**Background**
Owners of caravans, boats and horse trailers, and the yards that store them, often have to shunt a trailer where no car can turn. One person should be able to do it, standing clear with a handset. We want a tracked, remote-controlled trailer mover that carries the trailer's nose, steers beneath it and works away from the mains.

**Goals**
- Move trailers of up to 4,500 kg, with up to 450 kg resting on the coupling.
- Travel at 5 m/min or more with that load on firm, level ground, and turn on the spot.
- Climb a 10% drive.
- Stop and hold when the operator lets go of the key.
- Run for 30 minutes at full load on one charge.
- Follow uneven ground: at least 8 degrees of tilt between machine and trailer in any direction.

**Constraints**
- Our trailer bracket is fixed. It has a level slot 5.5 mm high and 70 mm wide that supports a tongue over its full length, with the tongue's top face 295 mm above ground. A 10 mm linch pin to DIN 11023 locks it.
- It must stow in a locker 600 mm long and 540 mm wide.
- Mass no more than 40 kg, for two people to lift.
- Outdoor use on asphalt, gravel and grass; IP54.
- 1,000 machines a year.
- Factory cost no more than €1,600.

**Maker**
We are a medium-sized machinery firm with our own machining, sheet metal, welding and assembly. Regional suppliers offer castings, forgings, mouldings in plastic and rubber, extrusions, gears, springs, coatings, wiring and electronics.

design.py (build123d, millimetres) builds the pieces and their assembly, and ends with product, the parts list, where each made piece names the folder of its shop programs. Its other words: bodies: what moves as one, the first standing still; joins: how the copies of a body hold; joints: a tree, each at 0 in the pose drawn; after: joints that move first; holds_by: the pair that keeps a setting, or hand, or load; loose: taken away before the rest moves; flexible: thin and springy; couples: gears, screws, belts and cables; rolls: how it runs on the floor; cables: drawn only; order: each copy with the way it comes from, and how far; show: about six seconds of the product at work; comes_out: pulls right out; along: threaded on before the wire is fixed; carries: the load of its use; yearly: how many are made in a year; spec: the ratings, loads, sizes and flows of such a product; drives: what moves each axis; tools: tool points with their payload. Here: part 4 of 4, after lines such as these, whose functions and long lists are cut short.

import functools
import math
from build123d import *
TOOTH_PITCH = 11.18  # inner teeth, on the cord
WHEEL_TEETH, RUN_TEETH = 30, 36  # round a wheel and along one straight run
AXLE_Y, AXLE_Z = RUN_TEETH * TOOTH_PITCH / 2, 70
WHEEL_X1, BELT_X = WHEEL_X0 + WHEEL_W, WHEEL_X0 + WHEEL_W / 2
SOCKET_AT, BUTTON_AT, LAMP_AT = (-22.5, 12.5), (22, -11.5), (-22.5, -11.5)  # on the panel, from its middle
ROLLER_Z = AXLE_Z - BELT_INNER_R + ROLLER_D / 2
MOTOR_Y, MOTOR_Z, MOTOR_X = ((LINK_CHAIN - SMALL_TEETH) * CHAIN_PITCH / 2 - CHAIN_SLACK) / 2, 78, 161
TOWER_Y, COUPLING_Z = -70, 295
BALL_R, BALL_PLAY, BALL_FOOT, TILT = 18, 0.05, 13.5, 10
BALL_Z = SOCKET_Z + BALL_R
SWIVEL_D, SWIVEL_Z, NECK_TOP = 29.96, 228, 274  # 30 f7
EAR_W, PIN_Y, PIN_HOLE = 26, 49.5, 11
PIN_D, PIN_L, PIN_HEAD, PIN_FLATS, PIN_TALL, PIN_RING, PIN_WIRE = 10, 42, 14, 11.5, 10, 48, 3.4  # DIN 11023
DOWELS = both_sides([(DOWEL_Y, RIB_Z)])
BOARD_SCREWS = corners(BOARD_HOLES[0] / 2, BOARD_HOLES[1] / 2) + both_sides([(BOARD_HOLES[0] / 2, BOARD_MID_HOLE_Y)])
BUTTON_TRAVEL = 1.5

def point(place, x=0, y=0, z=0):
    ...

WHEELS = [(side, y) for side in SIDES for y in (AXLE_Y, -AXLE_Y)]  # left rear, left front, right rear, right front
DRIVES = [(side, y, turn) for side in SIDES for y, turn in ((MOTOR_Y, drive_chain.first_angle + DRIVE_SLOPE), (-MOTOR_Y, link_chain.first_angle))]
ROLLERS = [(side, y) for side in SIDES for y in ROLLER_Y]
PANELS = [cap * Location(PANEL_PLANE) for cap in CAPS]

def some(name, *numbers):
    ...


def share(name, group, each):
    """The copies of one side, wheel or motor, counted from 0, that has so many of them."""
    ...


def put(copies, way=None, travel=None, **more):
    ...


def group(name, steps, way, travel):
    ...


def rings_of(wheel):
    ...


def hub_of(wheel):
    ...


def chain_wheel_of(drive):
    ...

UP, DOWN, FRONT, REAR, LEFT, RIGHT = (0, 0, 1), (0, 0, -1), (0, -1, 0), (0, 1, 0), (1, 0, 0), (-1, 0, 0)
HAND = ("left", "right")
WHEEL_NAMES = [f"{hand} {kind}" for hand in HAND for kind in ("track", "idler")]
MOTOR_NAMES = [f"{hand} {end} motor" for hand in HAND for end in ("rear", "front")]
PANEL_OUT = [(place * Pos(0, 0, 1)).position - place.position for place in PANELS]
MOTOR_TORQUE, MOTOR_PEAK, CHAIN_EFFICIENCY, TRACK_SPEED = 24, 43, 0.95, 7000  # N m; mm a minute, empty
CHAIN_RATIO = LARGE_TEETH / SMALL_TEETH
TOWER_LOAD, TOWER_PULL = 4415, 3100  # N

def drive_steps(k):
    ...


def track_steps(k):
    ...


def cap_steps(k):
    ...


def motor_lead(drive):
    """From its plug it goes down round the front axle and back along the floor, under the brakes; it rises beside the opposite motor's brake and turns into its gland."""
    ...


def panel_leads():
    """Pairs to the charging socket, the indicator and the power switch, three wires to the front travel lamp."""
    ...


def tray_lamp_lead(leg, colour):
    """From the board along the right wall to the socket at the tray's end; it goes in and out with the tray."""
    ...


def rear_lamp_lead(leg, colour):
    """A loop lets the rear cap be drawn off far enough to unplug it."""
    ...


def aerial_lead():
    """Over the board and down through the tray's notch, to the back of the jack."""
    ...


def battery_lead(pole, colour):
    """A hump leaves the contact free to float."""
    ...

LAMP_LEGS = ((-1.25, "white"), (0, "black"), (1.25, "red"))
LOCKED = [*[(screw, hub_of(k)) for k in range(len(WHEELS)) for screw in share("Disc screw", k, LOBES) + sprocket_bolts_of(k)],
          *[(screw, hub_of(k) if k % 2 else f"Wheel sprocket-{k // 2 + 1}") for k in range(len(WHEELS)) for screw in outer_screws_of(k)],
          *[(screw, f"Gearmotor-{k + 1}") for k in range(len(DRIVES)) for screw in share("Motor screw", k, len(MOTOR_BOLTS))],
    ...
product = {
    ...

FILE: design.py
    "joins": [
        ["Socket-1", "Base plate-1", "weld"], ["Head plate-1", "Sleeve-1", "weld"], ["Pin lug-1", "Sleeve-1", "weld"],  # MAG fillet welds: the head plate all round, then the lug from below
        *[[copy, "Sleeve-1", "press"] for copy in some("Swivel bush", 1, 2)],
        *[[f"Wheel bearing outer ring-{k + 1}", hub_of(k // 2), "press"] for k in range(8)],
        *[[f"Chain wheel bearing inner ring-{k + 1}", chain_wheel_of(k // 2), "press"] for k in range(8)],
        *[[copy, f"Roller-{k + 1}", "press"] for k in range(len(ROLLERS)) for copy in share("Roller bearing", k, 2)],
        *[[f"Roller {ring}-{k + 1}", f"Roller axle-{k + 1}", "press"] for k in range(len(ROLLERS)) for ring in ("disc", "spacer")],
        *[[copy, "Body-1", "press"] for copy in share("Dowel", 0, 2 * len(DOWELS))],
        *[[copy, "Tray-1", "press"] for copy in share("Contact standoff", 0, 2) + share("Standoff", 0, len(BOARD_SCREWS))],
        *[[f"Belt-{n}", f"Belt cord-{n}", "overmould"] for n in (1, 2)],
        *[[screw, tapped, "glue"] for screw, tapped in LOCKED],  # medium threadlocker, which lets go to a key or spanner and seals the posts' holes
        ["Backing plate-1", "Body-1", "glue"],  # flange sealant, which shuts the shoulder screw's hole
        ["Front panel-1", "End cap-1", "glue"], ["Rear panel-1", "End cap-2", "glue"], ["Gap pad-1", "Tray-1", "glue"], ["Battery strap-1", "Battery-1", "glue"],  # self-adhesive
        ["Indicator-1", "Front panel-1", "glue"], ["Travel lamp-1", "End cap-1", "glue"], ["Travel lamp-2", "End cap-2", "glue"],  # potted in, which seals their holes
        *[[f"{use} socket-{n}", other, how] for use, count in (("Battery", 1), ("Motor", 4), ("Panel", 1), ("Lamp", 1)) for n in range(1, count + 1) for other, how in (("Controller-1", "solder"), (f"{use} plug-{n}", "press"))],
        *[[copy, "Controller-1", "solder"] for copy in share("Half bridge", 0, 4)],
        ["Rear socket-1", "Tray-1", "snap"], ["Rear socket-1", "Rear plug-1", "press"],
        *[["Battery-1", pin, "press"] for pin in some("Contact pin", 1, 2)],  # these and the plugs are push fits, parted by hand
    ],
    "joints": [
        *[{"name": name, "type": "hinge", "on": "chassis", "moves": f"{name} wheel", "at": [side * BELT_X, y, AXLE_Z], "axis": [1, 0, 0]} for name, (side, y) in zip(WHEEL_NAMES, WHEELS)],
        *[{"name": name, "type": "hinge", "on": "chassis", "moves": f"{name} output", "at": [side * MOTOR_X, y, MOTOR_Z], "axis": [1, 0, 0]} for name, (side, y, _) in zip(MOTOR_NAMES, DRIVES)],
        *[{"name": f"roller {k + 1}", "type": "hinge", "on": "chassis", "moves": f"roller {k + 1}", "at": [side * BELT_X, y, ROLLER_Z], "axis": [1, 0, 0]} for k, (side, y) in enumerate(ROLLERS)],
        {"name": "tower", "type": "ball", "on": "chassis", "moves": "neck", "at": [0, TOWER_Y, BALL_Z], "axis": [0, 0, 1], "range": [-TILT, TILT], "holds_by": ["Centring ring-1", "Neck-1"]},
        {"name": "swivel", "type": "hinge", "on": "neck", "moves": "head", "at": [0, TOWER_Y, NECK_TOP], "axis": [0, 0, 1]},
        {"name": "linch pin", "type": "slide", "on": "head", "moves": "linch pin", "at": [0, TOWER_Y + PIN_Y, COUPLING_Z], "axis": [0, 0, 1], "range": [0, PIN_L], "comes_out": True, "after": {"pin ring": 120}, "holds_by": "hand"},  # it also turns in its holes, and its shut ring keeps it in
        {"name": "pin ring", "type": "hinge", "on": "linch pin", "moves": "linch pin ring", "at": [0, TOWER_Y + PIN_Y, COUPLING_Z + PIN_TALL / 2], "axis": [1, 0, 0], "range": [0, 170], "holds_by": ["Linch pin ring-1", "Linch pin-1"]},
        {"name": "dust cap", "type": "slide", "on": "chassis", "moves": "dust cap", "at": point(PANELS[0], *SOCKET_AT), "axis": list(PANEL_OUT[0]), "range": [0, 20], "loose": True, "holds_by": ["Dust cap-1", "Charge socket-1"]},  # it peels off and hangs by its strap
        {"name": "power", "type": "slide", "on": "chassis", "moves": "button", "at": point(PANELS[0], *BUTTON_AT), "axis": list(-PANEL_OUT[0]), "range": [0, BUTTON_TRAVEL], "holds_by": ["Power button-1", "Power switch-1"]},
    ],
    "couples": [couple for k, hand in enumerate(HAND) for couple in (
        {"follows": f"{hand} rear motor", "drive": f"{hand} track", "between": [f"Double chain wheel-{k + 1}", f"Wheel sprocket-{k + 1}"], "belt": f"Drive chain-{k + 1}"},
        {"follows": f"{hand} front motor", "drive": f"{hand} rear motor", "between": [f"Chain wheel-{k + 1}", f"Double chain wheel-{k + 1}"], "belt": f"Link chain-{k + 1}"},
        {"follows": f"{hand} idler", "drive": f"{hand} track", "between": [rings_of(2 * k + 1)[1], rings_of(2 * k)[1]], "belt": f"Belt-{k + 1}"})],
    # Both gearmotors of a side drive its track, and the ratings are the pair's; only the rear one is named
    "drives": [{"joint": f"{hand} track", "by": [f"Gearmotor-{2 * k + 1}", f"Gearmotor shaft-{2 * k + 1}"], "rated": round(2 * MOTOR_TORQUE * CHAIN_RATIO * CHAIN_EFFICIENCY), "peak": round(2 * MOTOR_PEAK * CHAIN_RATIO * CHAIN_EFFICIENCY),
                "speed": round(TRACK_SPEED / 60 * 360 / (WHEEL_TEETH * TOOTH_PITCH)), "brake": True} for k, hand in enumerate(HAND)],
    "tools": [{"on": "Head plate-1", "at": [0, TOWER_Y, COUPLING_Z], "payload_kg": 450}],
    "rolls": {"along": [0, -1, 0], "wheels": [[f"{hand} track", *rings_of(2 * k)] for k, hand in enumerate(HAND)]},
    # Supply: the pack gives 25.9 V, 22 A at full load and 42 A at the drives' peak, and cuts out at 50 A; by the tray's XT90 contact, a 6 mm2 pair and an XT90 plug to the controller.
    # Track rails, 25.9 V, one a side: a 25 A fuse and a 30 A make relay feed a MOSFET H-bridge (50 A), which drives and holds back both ways and returns that current to the pack.
    # Motors, 5.6 A rated and 10 A peak: each from its track's bridge through its own 10 A fuse and Hall current sensor, a 13 A plug and the 1.5 mm2 cores of its lead, with its thermal switch in series.
    # The bridge holds each motor to 10 A. A motor that takes no current while it is driven (thermal switch, fuse or plug open) stops both tracks and closes all four brakes, until it conducts again.
    # Brakes, 0.25 A each: from the track rail through a 1 A fuse, the lead's 0.5 mm2 cores and a MOSFET. They are lifted only while a key is held; the four hold 6,100 N.
    # Control rail, 12 V 0.5 A: from the pack through a 1 A fuse, the power button and a step-down converter, to the relay coils, the indicator and the travel lamps (panel plug; lamp plug and rear plug).
    # Logic rail, 3.3 V 0.1 A: from the control rail, to the microcontroller, the current sensors and the radio module, whose coaxial lead ends in the aerial's jack on the tray.
    # The power button breaks the control rail: the bridges shut, both relays open and the brakes close. Each motor's current, each bridge's, pack voltage and board temperature are read on the board; there are no encoders.
    # Three minutes after the last key the microcontroller shuts the converter down, and the machine is off until the power button is opened and closed again.
    # Charging, 29.4 V 5 A: from the panel's socket through two ways a pole of the panel plug, a diode and a 7 A fuse to the pack.
    # The radio handset, the charger and the trailer's bracket are accessories that lie apart from the machine
    "cables": [
        battery_lead(1, "red"), battery_lead(-1, "black"), *[motor_lead(drive) for drive in range(len(DRIVES))],
        *panel_leads(), *[part(*leg) for part in (tray_lamp_lead, rear_lamp_lead) for leg in LAMP_LEGS], aerial_lead(),
    ],
    "order": [
        put("Body-1"),
        *group("tower base", [put("Base plate-1"), put("Socket-1", UP, 20)], FRONT, 235), put("Backing plate-1", FRONT, 185), put("Shoulder screw-1", UP, 75), put(share("Deck screw", 0, 4), UP, 25),
        # Each rod is pushed on through to take its second ring, then drawn back
        *[step for k, end in enumerate(("front", "rear")) for step in group(f"{end} rod", [put(f"Tension rod-{k + 1}"), put(f"Rod seal-{2 * k + 1}", LEFT, 10), put(f"Rod seal-{2 * k + 2}", RIGHT, 10)], LEFT, 130)],
        put(["Rear axle-1", "Front axle-1"], LEFT, 310), *[step for k, way in enumerate((FRONT, REAR)) for step in (put(share("Jack screw", k, 2), way, 55), put(share("Lock nut", k, 2), way, 25))],
        *drive_steps(0), *drive_steps(1), *track_steps(0), *track_steps(1),
        *group("tray", [put("Tray-1"), put(some("Contact standoff", 1, 2), REAR, 10), put(share("Standoff", 0, len(BOARD_SCREWS)), DOWN, 10),
                        put(["Battery contact-1", *some("Contact pin", 1, 2)], FRONT, 20), put(some("Contact washer", 1, 2), FRONT, 10), put(some("Contact screw", 1, 2), FRONT, 15), put("Gap pad-1", UP, 10),
                        *group("controller", [put("Controller-1"), put(["Battery socket-1", "Panel socket-1", "Lamp socket-1", *share("Motor socket", 0, 4), *share("Half bridge", 0, 4)], UP, 20), put("Battery plug-1", REAR, 20)], UP, 20),
                        put(share("Board screw", 0, len(BOARD_SCREWS)), UP, 20), put("Rear socket-1", REAR, 20), put("Lamp plug-1", UP, 20), put("Aerial jack-1", REAR, 20), put("Aerial jack nut-1", FRONT, 15)], FRONT, 470),
        put(some("Tray screw", 1, 2), FRONT, 20), put(share("Motor plug", 0, 4), FRONT, 50), put("Aerial-1", FRONT, 15),  # the motor leads lie ready at the body's mouth
        put(["Battery-1", "Battery strap-1"], REAR, 220), put("Battery latch-1", REAR, 20), put(some("Thumb screw", 1, 2), REAR, 20), *cap_steps(0), *cap_steps(1),
        put("Ball joint race-1", UP, 50), put("Neck-1", UP, 50), put("Ball joint cap-1", UP, 90), put("Centring ring-1", UP, 80),
        put("Lock ring-1", UP, 80), *[put(f"Socket screw-{k + 1}", way, 15) for k, way in enumerate((LEFT, REAR, RIGHT, FRONT))],
        *group("tower head", [put("Sleeve-1"), put("Head plate-1", UP, 20), put("Pin lug-1", REAR, 30), put("Thrust washer-1", DOWN, 65), put("Swivel bush-1", DOWN, 60), put("Swivel bush-2", DOWN, 40)], UP, 65),
        put("Retaining screw-1", LEFT, 20), put(["Linch pin-1", "Linch pin ring-1"], UP, 55),  # it goes in with its ring swung open, which then snaps shut
    ],
    "show": [
        {"move": {"power": BUTTON_TRAVEL}, "seconds": 0.4}, {"move": {"power": 0}, "light": True, "seconds": 0.3},
        {"move": {"roll": 230}, "seconds": 2, "steady": True},
        {"move": {"roll": 380, "swivel": 90}, "seconds": 1.4, "steady": True},
        {"move": {"tower.tilt": TILT - 1}, "seconds": 0.6}, {"move": {"tower.tilt": 0, "tower.lean": 1 - TILT}, "seconds": 0.6},
        {"move": {"tower.lean": 0, "swivel": 0, "roll": 200}, "seconds": 1.6},
    ],
    "carries": [{"on": ["Head plate-1"], "newtons": TOWER_LOAD}],
    "spec": {"size": [485, 542, None], "grams": 42800, "volts": 25.9, "watts": 570, "ip": 54, "run_hours": 0.45,
             "loads": [{"on": "Sleeve-1", "newtons": TOWER_LOAD, "way": list(DOWN)},
                       *[{"on": "Head plate-1", "newtons": TOWER_PULL, "way": list(way), "at": [0, TOWER_Y, COUPLING_Z]} for way in (FRONT, REAR)]]},
}
